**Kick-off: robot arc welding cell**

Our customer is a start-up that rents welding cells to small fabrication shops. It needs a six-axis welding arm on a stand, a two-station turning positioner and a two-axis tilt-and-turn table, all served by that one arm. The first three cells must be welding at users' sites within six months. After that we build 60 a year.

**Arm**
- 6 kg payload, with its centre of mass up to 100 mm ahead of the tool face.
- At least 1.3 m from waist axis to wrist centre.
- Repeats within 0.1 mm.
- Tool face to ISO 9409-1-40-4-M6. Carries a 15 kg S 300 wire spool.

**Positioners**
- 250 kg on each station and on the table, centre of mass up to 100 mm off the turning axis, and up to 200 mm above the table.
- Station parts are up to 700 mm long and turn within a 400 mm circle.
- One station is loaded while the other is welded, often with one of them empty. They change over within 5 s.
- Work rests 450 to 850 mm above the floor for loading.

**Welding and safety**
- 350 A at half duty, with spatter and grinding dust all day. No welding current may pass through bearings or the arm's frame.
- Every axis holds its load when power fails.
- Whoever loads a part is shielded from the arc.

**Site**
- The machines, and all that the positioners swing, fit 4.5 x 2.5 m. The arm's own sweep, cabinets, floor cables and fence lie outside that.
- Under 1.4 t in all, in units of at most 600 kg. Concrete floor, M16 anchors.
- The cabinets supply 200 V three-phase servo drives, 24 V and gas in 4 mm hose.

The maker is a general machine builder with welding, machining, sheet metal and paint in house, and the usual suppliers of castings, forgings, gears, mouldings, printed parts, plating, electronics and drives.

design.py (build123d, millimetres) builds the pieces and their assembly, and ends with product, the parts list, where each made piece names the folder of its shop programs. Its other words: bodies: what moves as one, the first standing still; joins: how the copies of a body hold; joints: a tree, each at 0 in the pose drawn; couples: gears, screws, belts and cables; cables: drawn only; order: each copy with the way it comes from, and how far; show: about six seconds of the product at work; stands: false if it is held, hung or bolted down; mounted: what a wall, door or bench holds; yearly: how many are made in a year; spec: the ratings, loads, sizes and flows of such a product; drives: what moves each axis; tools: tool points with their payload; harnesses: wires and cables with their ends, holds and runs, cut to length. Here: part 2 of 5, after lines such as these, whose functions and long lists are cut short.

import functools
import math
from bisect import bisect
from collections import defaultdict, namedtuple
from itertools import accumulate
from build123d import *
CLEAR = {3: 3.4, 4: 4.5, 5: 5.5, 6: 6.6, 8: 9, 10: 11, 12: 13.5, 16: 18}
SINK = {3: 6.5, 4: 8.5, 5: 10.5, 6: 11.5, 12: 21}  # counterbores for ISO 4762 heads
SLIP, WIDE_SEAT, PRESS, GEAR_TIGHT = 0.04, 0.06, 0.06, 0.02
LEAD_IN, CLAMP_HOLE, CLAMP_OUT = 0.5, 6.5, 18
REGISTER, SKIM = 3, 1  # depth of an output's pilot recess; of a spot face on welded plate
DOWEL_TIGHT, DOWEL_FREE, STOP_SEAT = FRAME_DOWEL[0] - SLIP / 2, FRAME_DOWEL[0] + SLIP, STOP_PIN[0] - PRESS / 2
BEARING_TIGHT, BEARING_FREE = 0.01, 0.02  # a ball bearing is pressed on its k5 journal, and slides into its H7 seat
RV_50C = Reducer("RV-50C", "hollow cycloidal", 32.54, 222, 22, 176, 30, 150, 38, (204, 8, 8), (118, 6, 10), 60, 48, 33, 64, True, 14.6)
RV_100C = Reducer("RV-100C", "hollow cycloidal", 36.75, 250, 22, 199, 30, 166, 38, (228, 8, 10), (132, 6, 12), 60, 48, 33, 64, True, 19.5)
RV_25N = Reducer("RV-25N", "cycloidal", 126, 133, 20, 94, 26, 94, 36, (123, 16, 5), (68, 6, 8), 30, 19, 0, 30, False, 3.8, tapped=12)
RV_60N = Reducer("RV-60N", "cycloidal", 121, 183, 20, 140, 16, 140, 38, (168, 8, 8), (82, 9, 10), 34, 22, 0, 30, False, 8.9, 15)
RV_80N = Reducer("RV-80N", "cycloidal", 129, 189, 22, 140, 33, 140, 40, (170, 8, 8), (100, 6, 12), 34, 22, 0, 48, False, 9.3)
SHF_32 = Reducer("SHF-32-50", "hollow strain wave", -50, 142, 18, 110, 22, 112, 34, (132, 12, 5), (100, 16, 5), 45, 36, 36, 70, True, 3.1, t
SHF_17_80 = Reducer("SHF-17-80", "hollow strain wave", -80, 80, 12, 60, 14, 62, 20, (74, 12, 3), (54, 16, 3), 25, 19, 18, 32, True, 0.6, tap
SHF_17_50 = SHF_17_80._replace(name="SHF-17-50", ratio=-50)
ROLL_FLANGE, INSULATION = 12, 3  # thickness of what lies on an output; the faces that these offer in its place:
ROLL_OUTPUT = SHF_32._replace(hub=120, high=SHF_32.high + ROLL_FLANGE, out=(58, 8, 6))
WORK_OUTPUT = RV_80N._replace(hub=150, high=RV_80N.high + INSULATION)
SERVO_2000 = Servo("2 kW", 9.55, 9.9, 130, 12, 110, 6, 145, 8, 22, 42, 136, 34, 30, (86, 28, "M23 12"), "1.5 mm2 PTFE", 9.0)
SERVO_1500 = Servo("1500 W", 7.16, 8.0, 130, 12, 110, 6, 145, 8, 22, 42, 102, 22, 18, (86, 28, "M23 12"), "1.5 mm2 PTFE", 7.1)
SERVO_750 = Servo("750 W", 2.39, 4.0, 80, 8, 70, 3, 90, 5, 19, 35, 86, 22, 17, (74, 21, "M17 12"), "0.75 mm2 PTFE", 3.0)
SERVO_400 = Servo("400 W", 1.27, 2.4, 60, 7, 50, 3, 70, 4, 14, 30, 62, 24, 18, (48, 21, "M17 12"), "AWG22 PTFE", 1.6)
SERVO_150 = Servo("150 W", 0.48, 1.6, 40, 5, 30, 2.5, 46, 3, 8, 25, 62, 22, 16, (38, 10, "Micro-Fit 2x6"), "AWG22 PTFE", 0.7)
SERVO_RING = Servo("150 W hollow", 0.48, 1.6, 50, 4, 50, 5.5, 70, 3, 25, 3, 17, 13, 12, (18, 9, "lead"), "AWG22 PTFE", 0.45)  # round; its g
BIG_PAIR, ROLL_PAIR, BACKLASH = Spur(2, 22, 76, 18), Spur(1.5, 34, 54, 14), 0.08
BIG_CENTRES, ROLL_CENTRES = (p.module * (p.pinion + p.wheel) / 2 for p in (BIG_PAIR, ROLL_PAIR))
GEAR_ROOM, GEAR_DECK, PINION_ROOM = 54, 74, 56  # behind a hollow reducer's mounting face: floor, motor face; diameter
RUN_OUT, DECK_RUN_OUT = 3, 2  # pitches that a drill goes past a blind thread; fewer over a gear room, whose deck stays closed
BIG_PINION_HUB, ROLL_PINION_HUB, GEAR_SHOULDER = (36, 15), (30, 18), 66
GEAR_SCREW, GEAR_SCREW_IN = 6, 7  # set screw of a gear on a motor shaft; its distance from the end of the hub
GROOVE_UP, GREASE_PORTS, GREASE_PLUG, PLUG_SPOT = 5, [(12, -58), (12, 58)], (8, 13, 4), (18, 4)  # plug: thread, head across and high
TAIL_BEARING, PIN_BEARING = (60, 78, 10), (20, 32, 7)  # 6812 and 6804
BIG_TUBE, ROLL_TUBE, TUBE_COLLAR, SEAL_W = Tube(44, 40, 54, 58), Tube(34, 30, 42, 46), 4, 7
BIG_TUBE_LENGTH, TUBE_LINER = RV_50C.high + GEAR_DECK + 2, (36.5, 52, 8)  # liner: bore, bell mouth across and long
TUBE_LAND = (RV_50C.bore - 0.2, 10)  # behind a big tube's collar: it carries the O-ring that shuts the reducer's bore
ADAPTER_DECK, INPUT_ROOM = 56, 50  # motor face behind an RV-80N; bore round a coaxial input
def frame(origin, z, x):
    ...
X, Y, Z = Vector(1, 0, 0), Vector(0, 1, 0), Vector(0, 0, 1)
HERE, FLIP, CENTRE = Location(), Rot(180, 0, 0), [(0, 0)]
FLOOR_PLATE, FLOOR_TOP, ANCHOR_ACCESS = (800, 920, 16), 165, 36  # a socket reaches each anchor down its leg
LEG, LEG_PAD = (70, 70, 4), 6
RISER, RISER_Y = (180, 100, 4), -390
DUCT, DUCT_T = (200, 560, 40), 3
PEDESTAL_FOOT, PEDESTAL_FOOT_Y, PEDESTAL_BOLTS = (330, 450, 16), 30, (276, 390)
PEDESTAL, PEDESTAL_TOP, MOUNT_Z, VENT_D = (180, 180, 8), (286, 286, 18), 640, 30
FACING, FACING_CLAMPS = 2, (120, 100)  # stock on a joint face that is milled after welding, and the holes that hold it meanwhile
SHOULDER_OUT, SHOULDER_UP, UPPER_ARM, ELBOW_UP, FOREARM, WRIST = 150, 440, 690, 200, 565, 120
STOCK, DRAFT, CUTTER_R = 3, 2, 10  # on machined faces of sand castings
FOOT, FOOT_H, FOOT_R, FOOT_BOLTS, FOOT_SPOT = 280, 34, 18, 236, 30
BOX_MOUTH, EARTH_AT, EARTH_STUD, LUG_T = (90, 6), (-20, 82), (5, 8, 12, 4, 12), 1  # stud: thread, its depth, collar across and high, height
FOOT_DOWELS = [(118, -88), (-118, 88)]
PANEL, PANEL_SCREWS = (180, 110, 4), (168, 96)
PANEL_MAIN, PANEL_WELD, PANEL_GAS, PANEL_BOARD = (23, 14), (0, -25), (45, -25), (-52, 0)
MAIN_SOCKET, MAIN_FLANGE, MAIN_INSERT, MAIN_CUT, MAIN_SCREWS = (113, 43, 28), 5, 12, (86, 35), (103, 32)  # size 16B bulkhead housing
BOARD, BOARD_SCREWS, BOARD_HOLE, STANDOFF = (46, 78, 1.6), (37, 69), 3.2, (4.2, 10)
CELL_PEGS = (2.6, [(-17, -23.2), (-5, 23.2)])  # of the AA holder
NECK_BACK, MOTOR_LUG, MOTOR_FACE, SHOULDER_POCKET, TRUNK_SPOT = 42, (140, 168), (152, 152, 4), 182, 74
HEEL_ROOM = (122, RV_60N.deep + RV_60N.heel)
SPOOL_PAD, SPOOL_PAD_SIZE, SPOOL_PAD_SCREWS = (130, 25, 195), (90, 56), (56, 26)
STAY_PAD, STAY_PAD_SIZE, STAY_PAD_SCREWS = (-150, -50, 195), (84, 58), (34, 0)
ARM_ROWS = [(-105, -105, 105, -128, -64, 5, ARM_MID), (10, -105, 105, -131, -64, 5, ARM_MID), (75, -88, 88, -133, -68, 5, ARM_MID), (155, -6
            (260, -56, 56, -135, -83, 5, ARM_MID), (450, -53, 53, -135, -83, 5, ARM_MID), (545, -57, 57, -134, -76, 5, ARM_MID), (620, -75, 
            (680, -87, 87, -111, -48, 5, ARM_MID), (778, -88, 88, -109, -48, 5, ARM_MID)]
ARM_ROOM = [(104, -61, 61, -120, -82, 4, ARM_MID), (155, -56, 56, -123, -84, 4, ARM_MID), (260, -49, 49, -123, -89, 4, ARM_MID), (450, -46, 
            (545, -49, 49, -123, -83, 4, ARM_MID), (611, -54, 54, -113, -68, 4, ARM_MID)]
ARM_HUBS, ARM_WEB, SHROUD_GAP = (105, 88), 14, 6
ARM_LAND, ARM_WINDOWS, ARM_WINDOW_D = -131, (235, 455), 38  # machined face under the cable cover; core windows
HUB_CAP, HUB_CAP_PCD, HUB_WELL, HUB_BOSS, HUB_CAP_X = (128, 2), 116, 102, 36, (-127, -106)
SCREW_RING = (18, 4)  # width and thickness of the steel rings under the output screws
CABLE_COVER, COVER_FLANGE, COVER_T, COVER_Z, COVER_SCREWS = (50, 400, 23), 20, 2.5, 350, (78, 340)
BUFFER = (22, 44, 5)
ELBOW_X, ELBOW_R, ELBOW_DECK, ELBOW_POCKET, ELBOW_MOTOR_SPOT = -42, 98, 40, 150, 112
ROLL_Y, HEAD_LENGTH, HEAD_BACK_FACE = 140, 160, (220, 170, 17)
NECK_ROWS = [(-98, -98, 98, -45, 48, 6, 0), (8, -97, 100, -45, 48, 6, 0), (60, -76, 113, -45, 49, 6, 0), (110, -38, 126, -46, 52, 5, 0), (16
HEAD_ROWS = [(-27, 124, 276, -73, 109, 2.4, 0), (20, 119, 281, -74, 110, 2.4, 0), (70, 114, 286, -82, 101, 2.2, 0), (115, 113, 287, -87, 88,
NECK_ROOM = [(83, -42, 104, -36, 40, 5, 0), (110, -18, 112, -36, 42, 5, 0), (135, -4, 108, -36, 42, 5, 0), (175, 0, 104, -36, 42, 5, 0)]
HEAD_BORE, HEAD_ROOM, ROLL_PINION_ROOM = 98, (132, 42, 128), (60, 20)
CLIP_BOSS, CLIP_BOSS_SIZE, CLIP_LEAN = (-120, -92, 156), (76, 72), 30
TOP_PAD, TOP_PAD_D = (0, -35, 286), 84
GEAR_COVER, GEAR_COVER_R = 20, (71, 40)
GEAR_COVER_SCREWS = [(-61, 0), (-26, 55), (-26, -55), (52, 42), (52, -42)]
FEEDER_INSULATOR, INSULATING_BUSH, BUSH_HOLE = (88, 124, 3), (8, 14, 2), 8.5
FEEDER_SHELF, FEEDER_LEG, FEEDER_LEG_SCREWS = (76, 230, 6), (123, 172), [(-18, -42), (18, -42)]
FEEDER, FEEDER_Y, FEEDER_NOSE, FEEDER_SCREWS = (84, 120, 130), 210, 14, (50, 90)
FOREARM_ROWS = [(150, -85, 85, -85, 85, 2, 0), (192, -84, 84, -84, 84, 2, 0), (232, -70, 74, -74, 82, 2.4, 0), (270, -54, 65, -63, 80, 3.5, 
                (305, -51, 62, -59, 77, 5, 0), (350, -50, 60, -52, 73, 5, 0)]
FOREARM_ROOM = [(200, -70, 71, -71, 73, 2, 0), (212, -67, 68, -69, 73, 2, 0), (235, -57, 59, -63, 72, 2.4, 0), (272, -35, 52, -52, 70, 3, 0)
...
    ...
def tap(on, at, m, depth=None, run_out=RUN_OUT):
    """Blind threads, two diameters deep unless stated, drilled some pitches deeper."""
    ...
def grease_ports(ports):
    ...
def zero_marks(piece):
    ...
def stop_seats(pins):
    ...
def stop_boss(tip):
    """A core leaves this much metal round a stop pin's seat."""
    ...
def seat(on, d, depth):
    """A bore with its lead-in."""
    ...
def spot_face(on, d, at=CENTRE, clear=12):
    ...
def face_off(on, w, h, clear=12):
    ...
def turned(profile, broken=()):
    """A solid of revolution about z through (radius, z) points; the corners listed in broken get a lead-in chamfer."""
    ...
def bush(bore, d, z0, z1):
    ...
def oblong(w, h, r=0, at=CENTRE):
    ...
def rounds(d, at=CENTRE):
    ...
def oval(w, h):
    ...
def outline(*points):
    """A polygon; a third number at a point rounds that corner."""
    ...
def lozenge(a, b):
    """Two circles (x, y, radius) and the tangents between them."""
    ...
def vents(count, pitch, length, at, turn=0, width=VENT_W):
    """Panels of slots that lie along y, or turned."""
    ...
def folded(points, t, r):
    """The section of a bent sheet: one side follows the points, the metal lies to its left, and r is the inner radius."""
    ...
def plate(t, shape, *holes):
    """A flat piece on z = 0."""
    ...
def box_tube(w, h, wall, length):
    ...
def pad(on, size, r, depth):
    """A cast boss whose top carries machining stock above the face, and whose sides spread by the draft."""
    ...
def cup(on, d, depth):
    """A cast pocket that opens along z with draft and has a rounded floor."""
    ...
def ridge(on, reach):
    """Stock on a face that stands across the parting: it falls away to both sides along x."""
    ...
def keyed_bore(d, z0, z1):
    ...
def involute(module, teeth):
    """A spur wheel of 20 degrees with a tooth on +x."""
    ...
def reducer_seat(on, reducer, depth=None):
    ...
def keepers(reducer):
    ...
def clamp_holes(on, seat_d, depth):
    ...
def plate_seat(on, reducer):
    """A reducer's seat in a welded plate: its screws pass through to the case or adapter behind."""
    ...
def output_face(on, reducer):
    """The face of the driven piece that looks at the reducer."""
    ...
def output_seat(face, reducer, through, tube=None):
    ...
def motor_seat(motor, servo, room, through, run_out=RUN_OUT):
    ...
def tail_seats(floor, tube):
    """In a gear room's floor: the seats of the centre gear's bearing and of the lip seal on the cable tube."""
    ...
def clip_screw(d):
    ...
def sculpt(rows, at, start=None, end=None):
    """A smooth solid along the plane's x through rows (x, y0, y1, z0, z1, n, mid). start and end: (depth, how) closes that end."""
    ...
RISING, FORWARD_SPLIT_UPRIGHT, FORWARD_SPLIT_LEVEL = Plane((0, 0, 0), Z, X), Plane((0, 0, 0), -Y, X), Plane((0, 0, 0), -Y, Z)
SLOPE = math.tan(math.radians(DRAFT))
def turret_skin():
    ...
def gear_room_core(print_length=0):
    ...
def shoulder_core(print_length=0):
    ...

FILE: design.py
def make_turret():
    with BuildPart() as turret:
        add(turret_skin())
        add([shoulder_core(), gear_room_core()], mode=Mode.SUBTRACT)
        face_off(J1_SEAT, FOOT, FOOT)
        reducer_seat(J1_SEAT, RV_50C, GEAR_ROOM)
        drill(J1_SEAT, corners(0, RV_50C.case[0]), CLAMP_HOLE, GEAR_DECK)  # they hold the turret while it is milled, outside the O-ring
        tail_seats(J1_SEAT * Pos(0, 0, -GEAR_ROOM), BIG_TUBE)
        face_off(J1_SEAT * OFFSET_MOTOR * FLIP * Pos(MOTOR_FACE[2], 0), *MOTOR_FACE[:2])
        motor_seat(J1_SEAT * OFFSET_MOTOR, SERVO_1500, PINION_ROOM, SERVO_1500.reach + 2, DECK_RUN_OUT)
        spot_face(WAIST_PORTS, PLUG_SPOT[0], GREASE_PORTS)
        drill(WAIST_PORTS, GREASE_PORTS, GREASE_PLUG[0], GEAR_DECK - GEAR_ROOM)
        spot_face(J2_SEAT, RV_60N.flange + 4)
        reducer_seat(J2_SEAT, RV_60N)
        drill(J2_SEAT, CENTRE, *HEEL_ROOM)
        spot_face(J2_MOTOR * FLIP, SHOULDER_POCKET - 10)
        motor_seat(J2_MOTOR, SERVO_1500, INPUT_ROOM, RV_60N.high)
        face_off(SPOOL_SEAT, *(s + 10 for s in SPOOL_PAD_SIZE))
        tap(SPOOL_SEAT, corners(*SPOOL_PAD_SCREWS), 8, 14)
        face_off(STAY_SEAT, *(s + 10 for s in STAY_PAD_SIZE))
        tap(STAY_SEAT, corners(*STAY_PAD_SCREWS), 8, 12)
        spot_face(TRUNK_SEAT, TRUNK_SPOT)
        tap(TRUNK_CLIP, clip_screw(TRUNK_SIZES[0]), 5, 8)
        grease_ports(SHOULDER_PORTS)
        stop_seats(TURRET_STOPS)
        zero_marks("Turret")
    return turret.part


@functools.cache
def upper_arm_skin():
    with BuildPart() as skin:
        add(sculpt(ARM_ROWS, RISING, start=(ARM_HUBS[0], "z"), end=(ARM_HUBS[1], "z")))
        for on, reducer in ((J2_OUT, RV_60N), (J3_OUT, RV_25N)):
            cup(output_face(on, reducer), reducer.flange + SHROUD_GAP, 2 * reducer.high)
            cup(on * Pos(0, 0, reducer.high + ARM_WEB + 3 * STOCK), HUB_WELL - 2 * STOCK, reducer.high)
            cup(output_face(on, reducer) * Pos(0, 0, -REGISTER - 1.5), HUB_BOSS + 10, 10)
    return skin.part


def upper_arm_core(print_length=0):
    with BuildPart() as core:
        add(sculpt(ARM_ROOM, RISING, start=(12, "flat"), end=(12, "flat")))
        disc(ARM_WINDOW_D, -20, 2 * STOCK + print_length, COVER_SEAT, [(0, z - COVER_Z) for z in ARM_WINDOWS])
        stop_boss(ARM_STOPS[1])
    return core.part


def make_upper_arm():
    with BuildPart() as arm:
        add(upper_arm_skin())
        add(upper_arm_core(), mode=Mode.SUBTRACT)
        face_off(COVER_SEAT, 2 * ARM_HUBS[0], CABLE_COVER[1] + 60)
        drill(COVER_SEAT, corners(*COVER_SCREWS), 4, 16)
        for clip in ARM_CLIPS:
            drill(clip, clip_screw(14), 5, 12)
        for on, reducer, cap in zip((J2_OUT, J3_OUT), (RV_60N, RV_25N), CAP_SEATS):
            output_seat(output_face(on, reducer), reducer, REGISTER + ARM_WEB)
            add(on * Pos(0, 0, reducer.high + ARM_WEB) * make_ring(HUB_BOSS, HUB_WELL, 30), mode=Mode.SUBTRACT)
            drill(output_face(on, reducer), corners(0, HUB_BOSS - 2 * CLAMP_HOLE), CLAMP_HOLE, 30)  # they hold the arm while it is milled, under the hub cap
            spot_face(cap, HUB_CAP[0] + 2, clear=20)
            tap(cap, ring(HUB_CAP_PCD, 4), 4)
        drill(ARM_BUFFER * Pos(0, 0, 1), CENTRE, 6, 18)
        stop_seats(ARM_STOPS)
        zero_marks("Upper arm")
    return arm.part


@functools.cache
def elbow_skin():
    with BuildPart() as skin:
        add(sculpt([(r[0], -r[2], -r[1], *r[3:]) for r in HEAD_ROWS], FORWARD_SPLIT_UPRIGHT))
        for end in (J4_SEAT, J4_COVER * FLIP):
            ridge(end, 120)
        add(sculpt(NECK_ROWS, RISING, start=(ELBOW_R, "z")))
        pad(frame(CLIP_BOSS, -X, -Y), CLIP_BOSS_SIZE, 20, 95)
        with Locations(Pos(*TOP_PAD) * Pos(0, 0, 7)):
            Cone(TOP_PAD_D / 2 + 8, TOP_PAD_D / 2, 28, align=HANGING)
        ridge(Pos(*TOP_PAD), TOP_PAD_D)
        cup(frame((0, 0, 0), X, Z), ELBOW_POCKET, ELBOW_R)
        cup(J3_SEAT * Pos(0, 0, STOCK - RV_25N.deep), RV_25N.pilot - 3 * STOCK, ELBOW_R)
    return skin.part


def elbow_core(print_length=0):
    d, front, back = HEAD_ROOM
    r, ends = HEAD_BORE / 2, (STOCK + print_length, -HEAD_LENGTH - STOCK - print_length)
    with BuildPart() as core:
        revolve(J4_SEAT * (Plane.XZ * outline((0, ends[0]), (r, ends[0]), (r, 10 - front), (d / 2, -front, 8), (d / 2, 10 - back, 8), (r, -back - 6), (r, ends[1]), (0, ends[1]))), J4_SEAT.z_axis)
        add(sculpt(NECK_ROOM, RISING))
    return core.part


def make_elbow():
    with BuildPart() as elbow:
        add(elbow_skin())
        add(elbow_core(1), mode=Mode.SUBTRACT)
        spot_face(J3_SEAT, RV_25N.flange + 4)
        reducer_seat(J3_SEAT, RV_25N)
        spot_face(J3_MOTOR * FLIP, ELBOW_MOTOR_SPOT)
        motor_seat(J3_MOTOR, SERVO_750, INPUT_ROOM, ELBOW_DECK)
        face_off(J4_SEAT, 190, 190)
        reducer_seat(J4_SEAT, SHF_32)
        face_off(J4_COVER * FLIP * Pos(HEAD_BACK_FACE[2], 0), *HEAD_BACK_FACE[:2], 20)
        drill(J4_COVER * FLIP, [(ROLL_CENTRES, 0)], *ROLL_PINION_ROOM)
        tap(J4_COVER * FLIP, GEAR_COVER_SCREWS, 5, 12)
        for land in (frame(CLIP_BOSS, -X, -Y), Pos(*TOP_PAD)):
            face_off(land, TOP_PAD_D + 20, TOP_PAD_D + 20)
        for clip in (BOSS_CLIP, *TOP_CLIPS):
            tap(clip, clip_screw(14), 5, 8)
        tap(BOSS_POST, CENTRE, CLIP_POST[0], CLIP_POST[2] + 2)
        extrude(ELBOW_BUFFER * oblong(BUFFER[0] + 2, BUFFER[1] + 2, BUFFER[0] / 2), amount=20, mode=Mode.SUBTRACT)
        tap(ELBOW_BUFFER, CENTRE, 6, 8)
        grease_ports(ELBOW_PORTS)
        zero_marks("Elbow")
    return elbow.part


def fork_outline(inset=0):
    u, z, r = FORK_ROOT
    return lozenge((u, z, r - inset), (FOREARM, 0, FORK_TIP_R - inset))


@functools.cache
def forearm_skin():
    with BuildPart() as skin:
        add(sculpt(FOREARM_ROWS, FORWARD_SPLIT_LEVEL, end=(10, "flat")))
        ridge(FOREARM_SKIRT * Rot(0, 0, 90), 100)
        ridge(frame((0, 2 * STOCK + 1 - FOREARM_ROWS[-1][0], 0), -Y, Z), 100)
        with BuildPart():  # the prong that carries the bend drive, its sides drafted from the parting
            extrude(FORK_FACE * Pos(0, 0, -2 * STOCK) * fork_outline(), amount=FORK_OUT)
            inner, outer, far = FORK_IN, FORK_OUT + 5, 100
            sides = outline((inner, 0), (inner + far * SLOPE, -far), (outer - far * SLOPE, -far), (outer, 0), (outer - far * SLOPE, far), (inner + far * SLOPE, far))
            extrude(Plane.XZ * sides, amount=2 * FOREARM, mode=Mode.INTERSECT)
    return skin.part


def forearm_core(print_length=0):
    with BuildPart() as core:
        add(sculpt(FOREARM_ROOM, FORWARD_SPLIT_LEVEL))
        disc(THROAT_D, FOREARM_ROOM[1][0], FOREARM_ROWS[-1][0] + print_length, Plane.XZ.location)
        disc(ROLL_TUBE.bore - 4, FOREARM_ROWS[0][0] - print_length, FOREARM_ROOM[1][0], Plane.XZ.location)
        disc(BEND_MOTOR_ROOM[0], -BEND_MOTOR_ROOM[1], -BEND_WINDOW[1], J5_MOTOR)
    return core.part


def make_forearm():
    with BuildPart() as forearm:
        add(forearm_skin())
        add(forearm_core(1), mode=Mode.SUBTRACT)
        face_off(FOREARM_SKIRT, 190, 190)
        spot_face(output_face(J4_OUT, ROLL_OUTPUT), SHF_32.flange + 4, clear=ROLL_OUTPUT.high)
        output_seat(output_face(J4_OUT, ROLL_OUTPUT), ROLL_OUTPUT, REGISTER + ARM_WEB, ROLL_TUBE)
        face_off(FORK_FACE * Pos(FORK_MIDDLE, 0) * FLIP, *FORK_FACED)
        extrude(FORK_FACE * oblong(*FORK_POCKET[:2], FORK_POCKET[1] / 2 - 2, [FORK_POCKET_AT]), amount=FORK_POCKET[2], mode=Mode.SUBTRACT)
        extrude(J5_MOTOR * oblong(*MOTOR_PLATE_ROOM), amount=12, mode=Mode.SUBTRACT)
        disc(BEND_WINDOW[0], -BEND_WINDOW[1], 12, J5_MOTOR, mode=Mode.SUBTRACT)
        tap(J5_MOTOR, corners(*MOTOR_PLATE_SCREWS), 4, 7)
        tap(FORK_FACE * FLIP, [(u, -z) for u, z in BELT_COVER_SCREWS], 4)
        spot_face(J5_SEAT * Pos(0, 0, BEND_X - FORK_IN - STOCK), WRIST_SWEEP)
        spot_face(J5_SEAT, BEND_RECESS, clear=20)
        reducer_seat(J5_SEAT, SHF_17_80, 20)
        face_off(SIDE_FACE * Pos(SIDE_ROOT[0], 0), *SIDE_FACED, 30)
        tap(SIDE_FACE, SIDE_SCREWS, 6, 10)
        drill(SIDE_FACE, SIDE_DOWELS, TOOL_DOWEL[0], TOOL_DOWEL[1] / 2 + 1)
        zero_marks("Forearm")
    return forearm.part


def wrist_yoke_skin():
    inner, outer = CHEEK
    top, bottom = WRIST_DECK - WRIST_STOCK, TWIST_Z + WRIST_STOCK
    with BuildPart() as skin:
        extrude(Pos(0, 0, top) * oblong(*WRIST_BODY), amount=bottom - top)
        with BuildSketch(Plane.YZ.offset(inner), Plane.YZ.offset(-outer)):
            Circle(CHEEK_R)
            Rectangle(2 * CHEEK_R, top, align=(Align.CENTER, Align.MIN))
        extrude(amount=outer - inner)
    return skin.part


def make_wrist_yoke():
    left = frame((-CHEEK[1], 0, 0), -X, Z)
    with BuildPart() as yoke:
        add(wrist_yoke_skin())
        face_off(J6_SEAT, 100, 100)
        reducer_seat(J6_SEAT, SHF_17_50)
        face_off(J6_MOTOR * FLIP, *RING_FACED)
        seat(J6_SEAT * Pos(0, 0, -SHF_17_50.deep - 1), SERVO_RING.pilot, SHF_17_50.deep)
        tap(J6_MOTOR * FLIP, corners(*RING_SCREWS), SERVO_RING.m, 7)
        output_seat(output_face(J5_OUT, SHF_17_80), SHF_17_80, CHEEK[1] - CHEEK[0])
        drill(frame((CHEEK[0], 0, 0), -X, Z), ring(*SHF_17_80.out[:2]), SINK[3], SHF_17_80.out[2])
        seat(left, PIN_SHANK, CHEEK[1] - CHEEK[0])
        drill(left, ring(*SHF_17_80.out[:2]), KEY_HOLE, CHEEK[1] - CHEEK[0])  # the driver reaches the far cheek through these
        zero_marks("Wrist yoke")
    return yoke.part


# ================================================================ arm: plates, covers and brackets
def make_fork_plate():
    with BuildPart() as prong:
        extrude(lozenge(SIDE_ROOT, (FOREARM, 0, SIDE_TIP_R)), amount=SIDE_T)
        fillet(prong.edges().group_by(Axis.Z)[-1], SIDE_EDGE)
        drill(Pos(0, 0, SIDE_T), SIDE_SCREWS, CLEAR[6], SIDE_T)
        drill(Pos(0, 0, SIDE_T), SIDE_SCREWS, SINK[6], SIDE_T / 2)
        drill(FLIP, [(u, -z) for u, z in SIDE_DOWELS], TOOL_DOWEL[0] + SLIP, TOOL_DOWEL[1] / 2 + 1)
        seat(Pos(FOREARM, 0) * FLIP, PIN_SEAT, PIN_BEARING[2])
        drill(Pos(FOREARM, 0) * FLIP, CENTRE, PIN_BEARING[1] - 4, PIN_BEARING[2] + 2)
        tap(SIDE_CLIP, clip_screw(6), 5, 8)
        zero_marks("Fork plate")
    return prong.part


def make_wrist_pin():
    shank, journal, gap = (PIN_SHANK + PRESS / 2) / 2, (PIN_BEARING[0] + BEARING_TIGHT) / 2, -SIDE_X - CHEEK[1]
    return turned([(0, CHEEK[0] - CHEEK[1]), (shank, CHEEK[0] - CHEEK[1]), (shank, 0), (PIN_COLLAR / 2, 0), (PIN_COLLAR / 2, gap),
                   (journal, gap), (journal, gap + PIN_BEARING[2]), (0, gap + PIN_BEARING[2])], (1, 6))


def make_bend_belt_cover():
    with BuildPart() as cover:
        extrude(fork_outline(), amount=-BELT_COVER_H)
        fillet(cover.edges().group_by(Axis.Z)[0], BELT_COVER_R)
        with BuildPart(mode=Mode.SUBTRACT) as room:
            extrude(fork_outline(PRINT_WALL), amount=PRINT_WALL - BELT_COVER_H)
            fillet(room.edges().group_by(Axis.Z)[0], BELT_COVER_R - PRINT_WALL)
            drill(HERE, BELT_COVER_SCREWS, SINK[4] + 2 * PRINT_WALL, BELT_COVER_H)
        drill(HERE, BELT_COVER_SCREWS, CLEAR[4], BELT_COVER_H)
        drill(Pos(0, 0, -BELT_COVER_R), BELT_COVER_SCREWS, SINK[4], BELT_COVER_H)
    return cover.part


def screw_ring(reducer):
    """It spreads the preload of an output's screws over the cast web"""
    (pcd, count, m), (wide, t) = reducer.out, SCREW_RING
    return plate(t, rounds(pcd + wide), rounds(pcd - wide - 2 * t), rounds(CLEAR[m], ring(pcd, count)))


def make_shoulder_ring():
    return screw_ring(RV_60N)


def make_elbow_ring():
    return screw_ring(RV_25N)


def output_cup(bore, reducer, offered):
    """A disc that is centred on a reducer's output, whose face is z = 0, and centres the next piece by its rim."""
    hub, rim, t = reducer.hub / 2, (offered.hub - SLIP - WIDE_SEAT) / 2, offered.high - reducer.high
    return turned([(bore / 2, 0), (hub, 0), (hub, -REGISTER), (rim, -REGISTER), (rim, t), (bore / 2, t)], (2, 4))


def make_roll_flange():
    """It brings the roll reducer's bolt circle in to one that a driver reaches through the forearm's throat"""
    top = Pos(0, 0, ROLL_FLANGE)
    with BuildPart() as flange:
        add(output_cup(SHF_32.bore, SHF_32, ROLL_OUTPUT))
        drill(top, ring(*SHF_32.out[:2]), CLEAR[SHF_32.out[2]], ROLL_FLANGE)
        drill(top, ring(*SHF_32.out[:2]), SINK[SHF_32.out[2]], ROLL_FLANGE / 2)
        drill(top, ring(*ROLL_OUTPUT.out[:2]), ROLL_OUTPUT.out[2], ROLL_FLANGE)
    return flange.part


def make_gear_cover():
    back = Pos(0, 0, -GEAR_COVER) * FLIP
    with BuildPart() as cover:
        extrude(lozenge((0, 0, GEAR_COVER_R[0]), (ROLL_CENTRES, 0, GEAR_COVER_R[1])), amount=-GEAR_COVER)
        tail_seats(HERE, ROLL_TUBE)
        motor_seat(ROLL_MOTOR, SERVO_400, ROLL_PINION_HUB[0] + 6, GEAR_COVER)
        drill(ROLL_PINION * gear_screw(-ROLL_PINION_HUB[1], GEAR_COVER_R[1]), CENTRE, 8, GEAR_COVER_R[1])  # grease port, and the way to the pinion's set screw
        drill(back, GEAR_COVER_SCREWS, CLEAR[5], GEAR_COVER)
        drill(back, GEAR_COVER_SCREWS, SINK[5], GEAR_COVER / 2)
        tap(back, [(x, -y) for x, y in FEEDER_LEG_SCREWS], 6, 14)
    return cover.part


def make_motor_plate():
    w, h, t = MOTOR_PLATE
    with BuildPart() as piece:
        add(plate(t, oblong(w, h, MOTOR_PLATE_ROOM[2] - 2), oblong(8, CLEAR[4], 2.2, corners(*MOTOR_PLATE_SCREWS)), rounds(SERVO_150.m, ring(SERVO_150.pcd, 4))))
        seat(FLIP, SERVO_150.pilot, t)
    return piece.part


def make_hub_cap():
    return plate(HUB_CAP[1], rounds(HUB_CAP[0]), rounds(CLEAR[4], ring(HUB_CAP_PCD, 4)))


def make_cable_cover():
    w, long, h = CABLE_COVER
    a, b, top = w / 2 + COVER_FLANGE, w / 2 - COVER_T, h - COVER_T
    with BuildPart() as cover:
        extrude(Plane.XZ * folded([(-a, 0), (-b, 0), (-b, top), (b, top), (b, 0), (a, 0)], COVER_T, COVER_T), amount=long / 2, both=True)
        drill(Pos(0, 0, COVER_T), corners(*COVER_SCREWS), CLEAR[4], COVER_T)
        for clip in COVER_CLIPS:
            drill(clip, clip_screw(14), CLEAR[5], COVER_T)
    return cover.part


def make_cable_stay():
    tip = STAY_CLIP.position
    with BuildPart() as stay:
        add(plate(STAY_T, lozenge((0, 0, 28), (tip.X - 7, tip.Y - 9, 32)), rounds(CLEAR[8], corners(*STAY_PAD_SCREWS))))
        for clip in STAY_CLIPS:
            drill(clip, clip_screw(14), 5, STAY_T)
    return stay.part


def make_connector_panel():
    return plate(PANEL[2], oblong(*PANEL[:2], 5), rounds(CLEAR[5], corners(*PANEL_SCREWS)), oblong(*MAIN_CUT, 2, [PANEL_MAIN]), rounds(4, corners(*MAIN_SCREWS, *PANEL_MAIN)),
                 rounds(20.5, [PANEL_WELD]), rounds(12.5, [PANEL_GAS]), rounds(STANDOFF[0], corners(*BOARD_SCREWS, *PANEL_BOARD)))


def make_battery_board():
    return plate(BOARD[2], oblong(*BOARD[:2]), rounds(BOARD_HOLE, corners(*BOARD_SCREWS)), rounds(*CELL_PEGS))


def make_feeder_bracket():
    w, long, t = FEEDER_SHELF
    low, high = (z - ELBOW_UP for z in FEEDER_LEG)
    with BuildPart() as bracket:
        extrude(Plane.YZ * folded([(0, high), (0, low), (long, low)], t, t), amount=w / 2, both=True)
        drill(Plane.XZ.location, FEEDER_LEG_SCREWS, CLEAR[6], t)
        drill(Pos(0, 0, low + t), corners(*FEEDER_SCREWS, 0, FEEDER_Y + ROLL_Y - HEAD_LENGTH - GEAR_COVER), BUSH_HOLE, t)
    return bracket.part


def make_feeder_insulator():
    return plate(FEEDER_INSULATOR[2], oblong(*FEEDER_INSULATOR[:2]), rounds(CLEAR[6], corners(*FEEDER_SCREWS)))


def make_spool_bracket():
    w, t = SPOOL_BRACKET
    y, z = SPOOL_AT[1] - SPOOL_PAD[1], SPOOL_AT[2] - SPOOL_PAD[2]
    guide, knee, mitre = Pos(*SPOOL_PAD).inverse() * GUIDE_SEAT, z + GUIDE_KNEE, w / 2 * math.tan(math.radians(GUIDE_LEAN / 2))
    out, (a, b) = guide.position.X, (size / 2 for size in SPOOL_PAD_SIZE)
    tip = [tuple((guide * Pos(0, side * w / 2, 1)).position)[1:] for side in (1, -1)]
    shape = outline((-a, -b, 8), (a, -b, 8), (a, b, 40), (y + w / 2, z - w, 40), (y + w / 2, knee - mitre, 10), *tip, (y - w / 2, knee + mitre, 40), (y - w / 2, z - w / 2, 40), (-a, b, 40))
    with BuildPart() as bracket:
        extrude(guide * (Plane.XZ * folded([(18, 0), (-out, 0), (-out, -2 * z)], t, 10)), amount=2 * y, both=True)
        extrude(Plane.YZ * shape, amount=2 * out, mode=Mode.INTERSECT)
        drill(Plane.YZ.offset(t).location, corners(*SPOOL_PAD_SCREWS), CLEAR[8], t)
        drill(Plane.YZ.offset(t).location * Pos(y, z), ring(SPOOL_SCREWS - 8, 4), CLEAR[6], t)
        drill(guide, CENTRE, CLEAR[12], t)
    return bracket.part


def make_spool_axle():
    collar, r = SPOOL_AT[0] - SPOOL_PAD[0] - SPOOL_BRACKET[1] - FELT[2] - BRAKE_SPRING[2] + FELT_SET, SPOOL[2] / 2 - 0.2
    end = collar + BRAKE_SPRING[2] + SPOOL[1] + 2 * (FELT[2] - FELT_SET)
    with BuildPart() as axle:
        add(turned([(0, 0), (AXLE_COLLAR / 2, 0), (AXLE_COLLAR / 2, collar), (r, collar), (r, end), (0, end)], (1, 2, 4)))
        tap(FLIP, ring(SPOOL_SCREWS - 8, 4), 6, 14)
        tap(Pos(0, 0, end), CENTRE, THUMB_SCREW[0], THUMB_SCREW[1] - 3)
    return axle.part

def make_spool_cap():
    return plate(SPOOL_CAP, rounds(AXLE_COLLAR), rounds(CLEAR[THUMB_SCREW[0]]))


def make_brake_felt():
    return plate(FELT[2], rounds(FELT[0]), rounds(FELT[1]))


def make_tool_flange():
    skirt, low = FLANGE_SKIRT[0] / 2, FLANGE_SKIRT[1] - WRIST
    floor, hub, pilot = TWIST_Z + SHF_17_50.high - WRIST, SHF_17_50.hub / 2, TOOL_PILOT[0] / 2
    with BuildPart() as flange:
        add(turned([(pilot, 0), (FLANGE_D / 2 - 6, 0), (FLANGE_D / 2, -6), (FLANGE_D / 2, low), (skirt, low), (skirt, floor - REGISTER), (hub, floor - REGISTER), (hub, floor),
                    (FLANGE_BORE / 2, floor), (FLANGE_BORE / 2, -TOOL_PILOT[1]), (pilot, -TOOL_PILOT[1])], (0, 6)))
        drill(HERE, ring(*SHF_17_50.out[:2]), CLEAR[3], -floor)
        drill(HERE, ring(*SHF_17_50.out[:2]), SINK[3], -floor / 2)
        drill(HERE, ring(TOOL_PCD, 4, 0), 6, -floor)
        drill(HERE, ring(TOOL_PCD, 1, 45), TOOL_DOWEL[0], TOOL_DOWEL[1] / 2 + 1)
        zero_marks("Tool flange")
    return flange.part


def make_torch_adapter():
    (d, h), pilot = TORCH_ADAPTER, (TOOL_PILOT[0] - SLIP) / 2
    with BuildPart() as adapter:
        add(turned([(FLANGE_BORE / 2, -REGISTER), (pilot, -REGISTER), (pilot, 0), (d / 2, 0), (d / 2, h), (FLANGE_BORE / 2, h)], (1, 3, 4, 5)))
        drill(Pos(0, 0, h), ring(TOOL_PCD, 4, 0), CLEAR[6], h)
        drill(Pos(0, 0, h), ring(TOOL_PCD, 4, 0), WASHER[1] + 1, WASHER_SINK)
        tap(Pos(0, 0, h), ring(SENSOR_PCD, 4), INSERT[1], INSERT[2] + 1.5)
        seat(Pos(0, 0, h), SENSOR_PILOT, REGISTER + 0.5)
        drill(Pos(0, 0, h), ring(SENSOR_PEG[1], 1, SENSOR_PEG[2]), SENSOR_PEG[0] + SLIP, REGISTER + 2)
        drill(FLIP, ring(TOOL_PCD, 1, -45), TOOL_DOWEL[0] + SLIP, TOOL_DOWEL[1] / 2 + 0.5)
    return adapter.part


# ================================================================ gears, tubes and holders shared by the three machines
def gear_screw(end, r):
    """A spot at this radius on the axis of a gear's set screw, which lies opposite the keyway."""
    return frame((-r, 0, end + GEAR_SCREW_IN), -X, Y)


def pinion(pair, servo, hub):
    """z = 0 is the back of the teeth; the hub runs toward the motor."""
    with BuildPart() as gear:
        extrude(involute(pair.module, pair.pinion), amount=pair.width + 1)
        disc(hub[0], -hub[1], 0)
        seat(Pos(0, 0, -hub[1]) * FLIP, servo.shaft, hub[1])
        keyed_bore(servo.shaft, -hub[1], pair.width + 1)
        drill(gear_screw(-hub[1], hub[0] / 2), CENTRE, GEAR_SCREW, hub[0] / 2)
    return gear.part


def make_motor_pinion():
    return pinion(BIG_PAIR, SERVO_1500, BIG_PINION_HUB)


def make_roll_pinion():
    return pinion(ROLL_PAIR, SERVO_400, ROLL_PINION_HUB)


def make_centre_gear():
    with BuildPart() as gear:
        extrude(involute(BIG_PAIR.module, BIG_PAIR.wheel), amount=-BIG_PAIR.width)
        disc(GEAR_SHOULDER + 4, RV_50C.shoulder - GEAR_ROOM, 0)
        seat(HERE, RV_50C.shaft, BIG_PAIR.width)
        keyed_bore(RV_50C.shaft, -GEAR_ROOM, 0)
    return gear.part


ROLL_JOURNAL = (TAIL_BEARING[0] + BEARING_TIGHT, SHF_32.shoulder - HEAD_LENGTH - TAIL_BEARING[2], SHF_32.shoulder - HEAD_LENGTH)


def make_roll_gear():
    journal, end, back = ROLL_JOURNAL
    with BuildPart() as gear:
        extrude(Pos(0, 0, ROLL_TEETH_Z) * involute(ROLL_PAIR.module, ROLL_PAIR.wheel), amount=ROLL_PAIR.width)
        disc(GEAR_SHOULDER, back, ROLL_TEETH_Z)
        add(bush(SHF_32.shaft, journal, end, 0))
        keyed_bore(SHF_32.shaft, -HEAD_LENGTH, 0)
    return gear.part


def cable_tube(tube, length):
    r, collar = tube.d / 2, (tube.collar + PRESS) / 2
    return turned([(tube.bore / 2, TUBE_COLLAR), (collar, TUBE_COLLAR), (collar, 0), (r, 0), (r, -length), (tube.bore / 2, -length)], (0, 1, 4, 5))


def make_cable_tube():
    (d, long), r = TUBE_LAND, BIG_TUBE.d / 2
    with BuildPart() as tube:
        add(cable_tube(BIG_TUBE, BIG_TUBE_LENGTH))
        add(turned([(r, 0), (d / 2, 0), (d / 2, -long), (r, -long)], (2,)))
        o_ring_groove(RV_50C.bore, -long / 2)
    return tube.part


def make_tube_liner():
    """The wires that twist in a cable tube slide on this, and leave it by a bell mouth."""
    (bore, bell, long), r = TUBE_LINER, (BIG_TUBE.bore + 0.1) / 2
    mouth = [(bore / 2 + long * 0.7 * (1 - math.cos(a)), -long * math.sin(a)) for a in map(math.radians, (90, 60, 30, 0))]
    return turned([(bore / 2, BIG_TUBE_LENGTH), (r, BIG_TUBE_LENGTH), (r, 0), (bell / 2, 0), (bell / 2, -long), *mouth], (0, 1, 4))


def make_roll_tube():
    return cable_tube(ROLL_TUBE, ROLL_OUTPUT.high + HEAD_LENGTH + GEAR_COVER + 2)


def post_rod(d, free, thread):
    return turned([(0, -thread), (d / 2, -thread), (d / 2, free), (0, free)], (1, 2))


def make_tie_post():
    return post_rod(*TIE_POST)


def make_loop_post():
    return post_rod(*LOOP_POST)


def make_clip_post():
    d, free, thread = CLIP_POST
    with BuildPart() as post:
        add(turned([(0, -thread), (d / 2, -thread), (d / 2, free), (0, free)], (1, 2)))
        tap(Pos(0, 0, free), CENTRE, 5)
    return post.part


def make_gear_case():
    top = SKIM - SEAT_PLATE
    with BuildPart() as case:
        with BuildSketch(Plane.XY.offset(top)) as plan:
            Circle(RV_100C.flange / 2)
            with Locations((BIG_CENTRES, 0)):
                Rectangle(GEAR_CASE_LUG, GEAR_CASE_LUG)
            fillet(plan.vertices(), 12)
        extrude(amount=-GEAR_DECK - top)
        reducer_seat(Pos(0, 0, top), RV_100C, GEAR_ROOM + top)
        tail_seats(Pos(0, 0, -GEAR_ROOM), BIG_TUBE)
        motor_seat(OFFSET_MOTOR, SERVO_2000, PINION_ROOM, SERVO_2000.reach + 2, DECK_RUN_OUT)
        drill(Pos(0, 0, top), ring(RV_100C.case[0], 4, 0)[1:], CLAMP_HOLE, GEAR_DECK)
        drill(CASE_BACK, GREASE_PORTS, GREASE_PLUG[0], GEAR_DECK - GEAR_ROOM)
    return case.part


def make_motor_adapter():
    top = SKIM - SEAT_PLATE
    with BuildPart() as adapter:
        add(bush(INPUT_ROOM, RV_80N.flange - 1, -ADAPTER_DECK, top))
        reducer_seat(Pos(0, 0, top), RV_80N, RV_80N.deep + top + 1)
        motor_seat(Pos(0, 0, -ADAPTER_DECK), SERVO_2000, INPUT_ROOM, ADAPTER_DECK)
        drill(Pos(0, 0, top), keepers(RV_80N), CLEAR[6], ADAPTER_DECK)
        grease_ports(GALLERIES + GALLERY_PORTS)
    return adapter.part


def make_output_insulator():
    """It keeps the welding current out of the reducer that turns the work."""
    with BuildPart() as insulator:
        add(output_cup(INPUT_ROOM, RV_80N, WORK_OUTPUT))
        drill(Pos(0, 0, INSULATION), ring(*RV_80N.out[:2]), SLEEVE_HOLE, INSULATION)
    return insulator.part


BRUSH_BACK = frame((BRUSH_HOLDER[0], 0, BRUSH[2] / 2), X, Y)


def make_brush_holder():
    """x runs away from the collector; brush and spring go in from behind."""
    long, wide, high = BRUSH_HOLDER
    with BuildPart() as holder:
        Box(long, wide, high, align=(Align.MIN, Align.CENTER, Align.MIN))
        extrude(oblong(2 * long, BRUSH[1] + BRUSH_PLAY), amount=BRUSH[2] + BRUSH_PLAY, mode=Mode.SUBTRACT)
        drill(Pos(0, 0, high), BRUSH_SCREWS, CLEAR[6], high)
        drill(Pos(0, 0, high), BRUSH_SCREWS, WASHER[1] + 1, WASHER_SINK)
        tap(BRUSH_BACK, corners(BRUSH_CAP_SCREWS, 0), 5, 14)
    return holder.part


def make_brush_cap():
    _, wide, high = BRUSH_HOLDER
    with BuildPart() as cap:
        add(plate(BRUSH_CAP, oblong(wide, high, at=[(0, (high - BRUSH[2]) / 2)]), rounds(CLEAR[5], corners(BRUSH_CAP_SCREWS, 0))))
        drill(FLIP, CENTRE, *SPRING_SEAT)
    return cap.part


def lead_slot():
    """The lead follows its brush along this as it wears."""
    return oblong(BRUSH_SLOT + BRUSH_WEAR, BRUSH_SLOT, 8, [(BRUSH_LEAD - BRUSH_WEAR / 2, 0)])


def make_brush_sole():
    long, wide, _ = BRUSH_HOLDER
    return plate(BRUSH_SOLE, oblong(long, wide, at=[(long / 2, 0)]), lead_slot(), rounds(CLEAR[6], BRUSH_SCREWS))


def make_brush_spring():
    wire, d, _ = BRUSH_SPRING
    return plate(BRUSH_HOLDER[0] + BRUSH_GAP - BRUSH[0] + 2 * SPRING_SEAT[1], rounds(d), rounds(d - 2 * wire))


def brush_seat(on):
    tap(on, BRUSH_SCREWS, 6)
    extrude(on * lead_slot(), amount=-SEAT_PLATE, mode=Mode.SUBTRACT)


def panel_screws(window):
    w, h, level = window
    return corners(w + PANEL_LAP, h + PANEL_LAP, 0, level)


def socket_window(on, window, wall):
    w, h, level = window
    extrude(on * oblong(w, h, CUTTER_R + 1, [(0, level)]), amount=-wall, mode=Mode.SUBTRACT)
    drill(on, panel_screws(window), 5, wall)


def socket_panel(window, sockets):
    """A positioner's sockets are wired on this, outside the frame."""
    w, h, level = window
    return plate(SOCKET_PANEL, oblong(w + 2 * PANEL_LAP, h + 2 * PANEL_LAP, 6, [(0, level)]), rounds(20, sockets), rounds(CLEAR[5], panel_screws(window)))


def make_column_panel():
    return socket_panel(COLUMN_WINDOW, COLUMN_SOCKETS)


def make_post_panel():
    return socket_panel(POST_WINDOW, POST_SOCKETS)


# ================================================================ stand
LEGS = corners(FLOOR_PLATE[0] - LEG[0], FLOOR_PLATE[1] - LEG[1])


def make_floor_plate():
    return plate(FLOOR_PLATE[2], oblong(*FLOOR_PLATE[:2], 5), rounds(16, corners(*PEDESTAL_BOLTS, 0, PEDESTAL_FOOT_Y)), rounds(ANCHOR_ACCESS, LEGS))


def make_leg():
    return box_tube(*LEG, FLOOR_TOP - FLOOR_PLATE[2] - LEG_PAD)


def make_leg_pad():
    return plate(LEG_PAD, oblong(*LEG[:2], 2 * LEG[2]), rounds(CLEAR[16]))


def make_riser():
    return box_tube(*RISER, FLOOR_TOP - FLOOR_PLATE[2])


def make_floor_duct():
    w, long, h = DUCT
    with BuildPart() as duct:
        extrude(Plane.XZ * folded([(w / 2, 0), (w / 2, h), (-w / 2, h), (-w / 2, 0)], DUCT_T, DUCT_T), amount=long)
    return duct.part


def make_pedestal_foot():
    return plate(PEDESTAL_FOOT[2], oblong(*PEDESTAL_FOOT[:2], 5), rounds(CLEAR[16], corners(*PEDESTAL_BOLTS)), rounds(VENT_D))


def make_pedestal_tube():
    return box_tube(*PEDESTAL, MOUNT_Z - PEDESTAL_TOP[2] - FLOOR_TOP - PEDESTAL_FOOT[2])


def make_pedestal_top():
    return plate(PEDESTAL_TOP[2], oblong(*PEDESTAL_TOP[:2], 12), rounds(16, corners(FOOT_BOLTS, FOOT_BOLTS)), rounds(DOWEL_TIGHT, FOOT_DOWELS), rounds(CLAMP_HOLE, corners(*FACING_CLAMPS)))


# ================================================================ H-frame
COLUMN_TOP = BEAM_Z + SKIM - RV_100C.high + REGISTER
BEAM_TOP = BEAM_Z + BEAM[2]
CROSS_GAP = CROSS_ARM[1] - SEAT_PLATE - CROSS_OUTER
BEAM_MIDDLE = BEAM_Z + BEAM[2] / 2 - STATION_Z
DISC_Y = CROSS_Y + SKIM - WORK_OUTPUT.high + REGISTER - DISC[1]  # the discs' faces that carry the fixture frame
STATION_BRUSH = Pos(-STATION_X, 0) * Rot(0, 0, -90) * Pos(COLLECTOR[0] / 2 + BRUSH_GAP, 0)
COLUMN_SIDE = frame((COLUMN[0] / 2, 0, 0), X, Y)
COLUMN_EARTH = COLUMN_SIDE * Pos(55, 180)
COLUMN_POST_SEAT = frame((0, COLUMN[1] / 2 - TIE_POST[2], COLUMN_POST), -Y, X)
BEAM_POST_SPOTS = [(0, BEAM_POSTS), (0, -BEAM_POSTS)]
SCREEN_FEET = [Rot(0, 0, turn) * Pos(0, SCREEN[0] / 2 + 10 - SCREEN_FOOT[1] / 2) for turn in (0, 180)]


def make_column_foot():
    with BuildPart() as foot:
        with BuildSketch() as plan:
            Rectangle(*H_FOOT[:2])
            chamfer(plan.vertices(), H_FOOT_CORNER)
            RectangleRounded(H_FOOT_HOLE, H_FOOT_HOLE, 20, mode=Mode.SUBTRACT)  # the driver reaches the reducer's screws through it
            add(rounds(CLEAR[16], corners(*H_ANCHORS)), mode=Mode.SUBTRACT)
        extrude(amount=H_FOOT[2])
    return foot.part


def make_column():
    with BuildPart() as column:
        add(Pos(0, 0, H_FOOT[2]) * box_tube(*COLUMN, COLUMN_TOP - COLUMN_CAP - H_FOOT[2]))
        socket_window(COLUMN_SIDE, COLUMN_WINDOW, COLUMN[2])
        drill(COLUMN_EARTH, CENTRE, EARTH_STUD[0], COLUMN[2])
        drill(COLUMN_POST_SEAT, CENTRE, TIE_POST[0], TIE_POST[2])
    return column.part


def make_column_cap():
    with BuildPart() as cap:
        extrude(oblong(*COLUMN[:2], 2 * COLUMN[2]), amount=-COLUMN_CAP)
        output_seat(Rot(0, 0, 90), RV_100C, COLUMN_CAP, BIG_TUBE)
        clamp_holes(HERE, RV_100C.hub, COLUMN_CAP)
    return cap.part


def make_beam_floor():
    with BuildPart() as floor:
        add(plate(SEAT_PLATE, oblong(*BEAM[:2]), rounds(TIE_POST[0], [*BEAM_POST_SPOTS, LOOP_POST_AT])))
        plate_seat(Pos(0, 0, -BEAM_Z) * H1_SEAT, RV_100C)
    return floor.part


def make_beam_side():
    return plate(BOX_PLATE, oblong(BEAM[1], BEAM[2] - SEAT_PLATE - BOX_PLATE))


def make_beam_top():
    return plate(BOX_PLATE, oblong(*BEAM[:2]), oblong(*BEAM_OPENING, 12, [(0, BEAM_OPENING_Y)]), rounds(6, corners(*CENTRE_RING_SCREWS, 0, CENTRE_HOOD_Y)),
                 *(foot * rounds(8, SCREEN_SCREWS) for foot in SCREEN_FEET))


def make_beam_flange():
    return plate(BEAM_FLANGE_T, oblong(BEAM_FLANGE, BEAM[2]), rounds(CABLE_HOLE), rounds(CLEAR[16], corners(*BEAM_BOLTS)), rounds(DOWEL_FREE, corners(BEAM_BOLTS[0], 0)),
                 rounds(CLAMP_HOLE, corners(*FACING_CLAMPS)))


def make_cross_arm_face():
    """z = 0 looks at the stations."""
    with BuildPart() as face:
        extrude(oblong(CROSS_ARM[0], CROSS_ARM[2]), amount=-SEAT_PLATE)
        plate_seat(Pos(STATION_X, 0, -SKIM) * Rot(0, 0, 90), RV_80N)
        drill(HERE, [(-STATION_X, 0)], IDLER_HOLE, SEAT_PLATE)
        drill(HERE, [(0, BEAM_MIDDLE)], CABLE_HOLE, SEAT_PLATE)
        drill(HERE, corners(*BEAM_BOLTS, 0, BEAM_MIDDLE), 16, SEAT_PLATE)
        drill(HERE, corners(BEAM_BOLTS[0], 0, 0, BEAM_MIDDLE), DOWEL_TIGHT, SEAT_PLATE)
        brush_seat(STATION_BRUSH)
    return face.part


def hood_screws(size, x):
    return corners(HOOD_SCREW_SPAN, size[0] + HOOD_FLANGE + 4, x)


def make_cross_arm_back():
    """Its z points out of the arm, so the drive end lies toward -x."""
    return plate(CROSS_OUTER, oblong(CROSS_ARM[0], CROSS_ARM[2]), rounds(MOTOR_HOLE, [(-STATION_X, 0)]), rounds(IDLER_HOLE + 12, [(STATION_X, 0)]), oval(*HAND_HOLE),
                 rounds(12, corners(PILLOW_BOLTS, PILLOW_BOLTS, STATION_X)), rounds(6, OVAL_SCREWS + hood_screws(MOTOR_HOOD, -STATION_X) + hood_screws(CAP_HOOD, STATION_X)))


def make_cross_arm_strip():
    return plate(BOX_PLATE, oblong(CROSS_ARM[0], CROSS_GAP))


def make_cross_arm_end():
    return plate(BOX_PLATE, oblong(CROSS_GAP, CROSS_ARM[2] - 2 * BOX_PLATE))


def make_bearing_insulator():
    side = PILLOW[0] + 4
    return plate(INSULATION, oblong(side, side), rounds(IDLER_HOLE + 12), rounds(CLEAR[12], corners(PILLOW_BOLTS, PILLOW_BOLTS)))


def sleeved_holes(top, through):
    drill(top, ring(*RV_80N.out[:2]), SLEEVE_HOLE, through)
    drill(top, ring(*RV_80N.out[:2]), *SLEEVE_SINK)


def fixture_seat():
    drill(Pos(0, 0, DISC[1]), DISC_SCREWS, 12, DISC[1])
    drill(Pos(0, 0, DISC[1]), DISC_DOWELS, DOWEL_TIGHT, DISC[1])


def make_drive_disc():
    with BuildPart() as piece:
        add(turned([(0, 0), (DISC[0] / 2, 0), (DISC[0] / 2, DISC[1]), (0, DISC[1])], (1, 2)))
        seat(FLIP, WORK_OUTPUT.hub, REGISTER)
        sleeved_holes(Pos(0, 0, DISC[1]) * Rot(0, 0, 90), DISC[1])
        fixture_seat()
        drill(Pos(0, 0, DISC[1]), CENTRE, IDLER_D, DISC[1])
        clamp_holes(Pos(0, 0, DISC[1]), RV_80N.hub, DISC[1])
    return piece.part


def make_idler_disc():
    with BuildPart() as piece:
        add(bush(IDLER_D, DISC[0], 0, DISC[1]))
        fixture_seat()
    return piece.part


def make_idler_shaft():
    tight, slim, step = (IDLER_D + PRESS) / 2, (IDLER_D - 0.02) / 2, DISC[1] + COLLECTOR[1]
    return turned([(0, 0), (tight - IDLER_BEVEL, 0), (tight, IDLER_BEVEL), (tight, step), (slim, step + 2), (slim, IDLER_LENGTH), (0, IDLER_LENGTH)], (5,))


def make_collector():
    return bush(IDLER_D, COLLECTOR[0], 0, COLLECTOR[1])


def make_fixture_rail():
    long = 2 * (DISC_Y - END_BAR)
    count, pitch = RAIL_HOLES
    with BuildPart() as rail:
        add(Pos(0, 0, -long / 2) * box_tube(*RAIL, long))
        drill(frame((0, RAIL[1] / 2, 0), Y, Z), [((k - count // 2) * pitch, 0) for k in range(count)], 8, RAIL[2])  # fixture holes
    return rail.part


def make_fixture_bar():
    screws, dowels = ([(x, 0) for x, _ in spots] for spots in (DISC_SCREWS, DISC_DOWELS))
    return plate(END_BAR, oblong(FIXTURE_W, RAIL[1]), rounds(CLEAR[12], screws), rounds(DOWEL_FREE, dowels))


def make_screen_sheet():
    half, low, (y0, y1, cut) = SCREEN[0] / 2, BEAM_TOP + SCREEN_FOOT[2], SCREEN_CUT
    return plate(SCREEN_T, outline((-half, 0), (y0, 0), (y0, cut - low, 5), (y1, cut - low, 5), (y1, 0), (half, 0), (half, SCREEN[1] - low), (-half, SCREEN[1] - low)))


def make_screen_rail():
    return box_tube(*SCREEN_TUBE, SCREEN[0])


def make_screen_post():
    return box_tube(*SCREEN_TUBE, SCREEN[1] - SCREEN_TUBE[0] - BEAM_TOP - SCREEN_FOOT[2])


def make_screen_strut():
    return box_tube(*SCREEN_TUBE, SCREEN[1] - SCREEN_TUBE[0] - SCREEN_CUT[2])


def make_screen_foot():
    return plate(SCREEN_FOOT[2], oblong(*SCREEN_FOOT[:2], 5), rounds(CLEAR[8], SCREEN_SCREWS))


def hood_wrap(size):
    """A hat section with its flanges on z = 0; it is tall along y."""
    tall, wide, deep = size
    a, b, top = tall / 2 + HOOD_FLANGE, tall / 2 - HOOD_T, deep - HOOD_T
    with BuildPart() as wrap:
        extrude(Plane.YZ * folded([(-a, 0), (-b, 0), (-b, top), (b, top), (b, 0), (a, 0)], HOOD_T, HOOD_R), amount=wide / 2 - HOOD_T, both=True)
        drill(Pos(0, 0, HOOD_T), hood_screws(size, 0), CLEAR[6], HOOD_T)
    return wrap.part


def hood_side(size, *holes):
    half, deep, r = size[0] / 2, size[2], HOOD_R + HOOD_T
    return plate(HOOD_T, outline((-half, 0), (half, 0), (half, deep, r), (-half, deep, r)), *holes)


def make_bearing_cap_wrap():
    return hood_wrap(CAP_HOOD)


def make_bearing_cap_side():
    return hood_side(CAP_HOOD)


def make_motor_hood_wrap():
    return hood_wrap(MOTOR_HOOD)


def make_motor_hood_side():
    return hood_side(MOTOR_HOOD, vents(*CENTRE_VENTS[:3], [(0, MOTOR_HOOD[2] / 2)]))  # vents


def centre_hood_plan():
    a, b, c = CENTRE_HOOD[0] / 2, CENTRE_HOOD[1] / 2, CENTRE_HOOD_CORNER
    return [(a - c, -b), (a, c - b), (a, b - c), (a - c, b)]


def make_centre_hood_half():
    half, high = CENTRE_HOOD[1] / 2, CENTRE_HOOD[2]
    with BuildPart() as wall:
        extrude(folded([(0, -half), *centre_hood_plan(), (0, half)], HOOD_T, HOOD_R), amount=high)
        extrude(Plane.YZ * vents(*CENTRE_VENTS[:3], corners(*CENTRE_VENTS[3], 0, high / 2)), amount=CENTRE_HOOD[0], mode=Mode.SUBTRACT)
    return wall.part


def make_centre_hood_lid():
    return plate(HOOD_T, outline(*[(side * x, side * y, HOOD_R + HOOD_T) for side in (1, -1) for x, y in centre_hood_plan()]))


def make_centre_hood_ring():
    mouth = [(side * (x - 5), side * (y - math.copysign(5, y)), 5) for side in (1, -1) for x, y in centre_hood_plan()]
    return plate(CENTRE_RING[2], oblong(*CENTRE_RING[:2], 10), outline(*mouth), rounds(CLEAR[6], corners(*CENTRE_RING_SCREWS)))


# ================================================================ L-positioner
SILL_X = [L_DECK_X + side * (L_DECK[0] - SILL[0]) / 2 for side in (-1, 1)]
POST_BACK = frame((POST[0] / 2, 0, 0), X, Y)
POST_EARTH = POST_BACK * Pos(118, 245)
HEAD_POST = (0, -122)
FRONT_LEAN = math.degrees(math.atan2(L_ARM_CROWN[0] - L_ARM_KNEE, L_ARM_CROWN[1] - L_ARM_Z[1]))
L_ARM_FRONT = Pos(L_ARM_KNEE + SKIN, 0, L_ARM_Z[1]) * Rot(0, FRONT_LEAN, 0) * frame((0, 0, 0), -X, -Y)
TABLE_BRUSHES = [Rot(0, 0, turn) * Pos(HUB[0] / 2 + BRUSH_GAP, 0) for turn in (0, 180)]
ACCESS_SPOTS = [(x, ACCESS_UP + k * ACCESS_SCREWS[1]) for x, _ in corners(ACCESS_SCREWS[0], 0) for k in (-1.5, -0.5, 0.5, 1.5)]
TILT_HOOD_SCREWS = [(x, y) for x, _ in corners(HOOD_SCREW_SPAN, 0) for y in (TILT_HOOD[0][0] + 14, TILT_HOOD[-1][0] - 14)]


def make_sill_foot():
    return plate(L_FOOT[2], oblong(*L_FOOT[:2], 5), rounds(CLEAR[16], corners(0, L_ANCHORS)))


def make_middle_foot():
    return plate(L_PAD[2], oblong(*L_PAD[:2], 5))


def make_sill():
    """It lies along z with y up; both ends slope down to the foot."""
    top, half = L_DECK[1] / 2, SILL[1] / 2
    low = top + SILL[1] * math.tan(math.radians(SILL_NOSE))
    with BuildPart() as sill:
        add(Pos(0, 0, -low) * box_tube(*SILL, 2 * low))
        extrude(Plane.YZ * outline((-half, -low), (half, -top), (half, top), (-half, low)), amount=SILL[0], both=True, mode=Mode.INTERSECT)
    return sill.part


def make_base_rail():
    w, h, wall = FORK_TUBE
    return plate(L_RAIL_T, oblong(L_DECK[0] - 2 * SILL[0], SILL[1]), oblong(w - 2 * wall, h - 2 * wall, wall, corners(FORK_SPAN, 0, 0, FORK_Z - L_FOOT[2] - SILL[1] / 2)))


def make_fork_tube():
    return box_tube(*FORK_TUBE, L_DECK[1] - 2 * L_RAIL_T)


def make_base_deck():
    return plate(L_DECK[2], oblong(*L_DECK[:2], 4), rounds(VENT_D, [(POST_X - L_DECK_X - 30, 0)]))  # the post drains here


def make_post():
    with BuildPart() as post:
        add(Pos(0, 0, L_DECK_TOP) * box_tube(*POST, POST_TOP - L_DECK_TOP))
        socket_window(POST_BACK, POST_WINDOW, POST[2])
        drill(POST_EARTH, CENTRE, EARTH_STUD[0], POST[2])
        drill(POST_BACK, corners(*POST_CLAMPS), CLAMP_HOLE, POST[0])  # they hold the post while its window is milled, and lie under the panel
    return post.part


def make_gusset():
    (long, high, t), (toe, tip), (d, x, y) = GUSSET, GUSSET_TOE, GUSSET_HOLE
    return plate(t, outline((0, 0), (long, 0), (long, toe), (tip, high), (0, high)), rounds(d, [(x, y)]))


def rib(wide, high):
    return plate(BOX_PLATE, outline((0, 0), (wide, 0), (wide, 10), (6, high), (0, high)))


def make_foot_rib():
    return rib(*FOOT_RIB)


def make_head_rib():
    return rib(*HEAD_RIB)


def roof_half(wide, low, corner):
    """One side of a box with chamfered top corners, up to the seam on its ridge."""
    return folded([(wide / 2, low), (wide / 2, HEAD_TOP - corner), (wide / 2 - corner, HEAD_TOP), (0, HEAD_TOP)], SKIN, SKIN_R)


def gable(wide, low, corner, origin):
    """The plate that fills such a box, with y = 0 at the height of origin."""
    half, top, cut = wide / 2 - SKIN, HEAD_TOP - SKIN - origin, corner - SKIN * (2 - math.sqrt(2))
    return outline((-half, low - origin), (half, low - origin), (half, top - cut, SKIN_R + 4), (half - cut, top, SKIN_R + 4), (cut - half, top, SKIN_R + 4), (-half, top - cut, SKIN_R + 4))


def make_head_side():
    with BuildPart() as side:
        extrude(Plane.YZ * (Pos(0, -TILT_Z) * roof_half(HEAD[1], POST_TOP + HEAD_FLOOR, HEAD_CORNER)), amount=HEAD[0] / 2, both=True)
    return side.part


def make_head_floor():
    return plate(HEAD_FLOOR, oblong(*HEAD), oblong(*HEAD_FLOOR_HOLE, 20), rounds(TIE_POST[0], [HEAD_POST]))


def make_head_face():
    with BuildPart() as face:
        extrude(gable(HEAD[1], POST_TOP + HEAD_FLOOR, HEAD_CORNER, TILT_Z), amount=-SEAT_PLATE)
        plate_seat(Pos(0, 0, -SKIM) * Rot(0, 0, -90), RV_100C)
    return face.part


def make_head_back():
    return plate(HEAD_BACK, gable(HEAD[1], POST_TOP + HEAD_FLOOR, HEAD_CORNER, TILT_Z), oblong(*HEAD_OPENING, 20, [(0, HEAD_OPENING_Z - TILT_Z)]), rounds(6, TILT_HOOD_SCREWS))
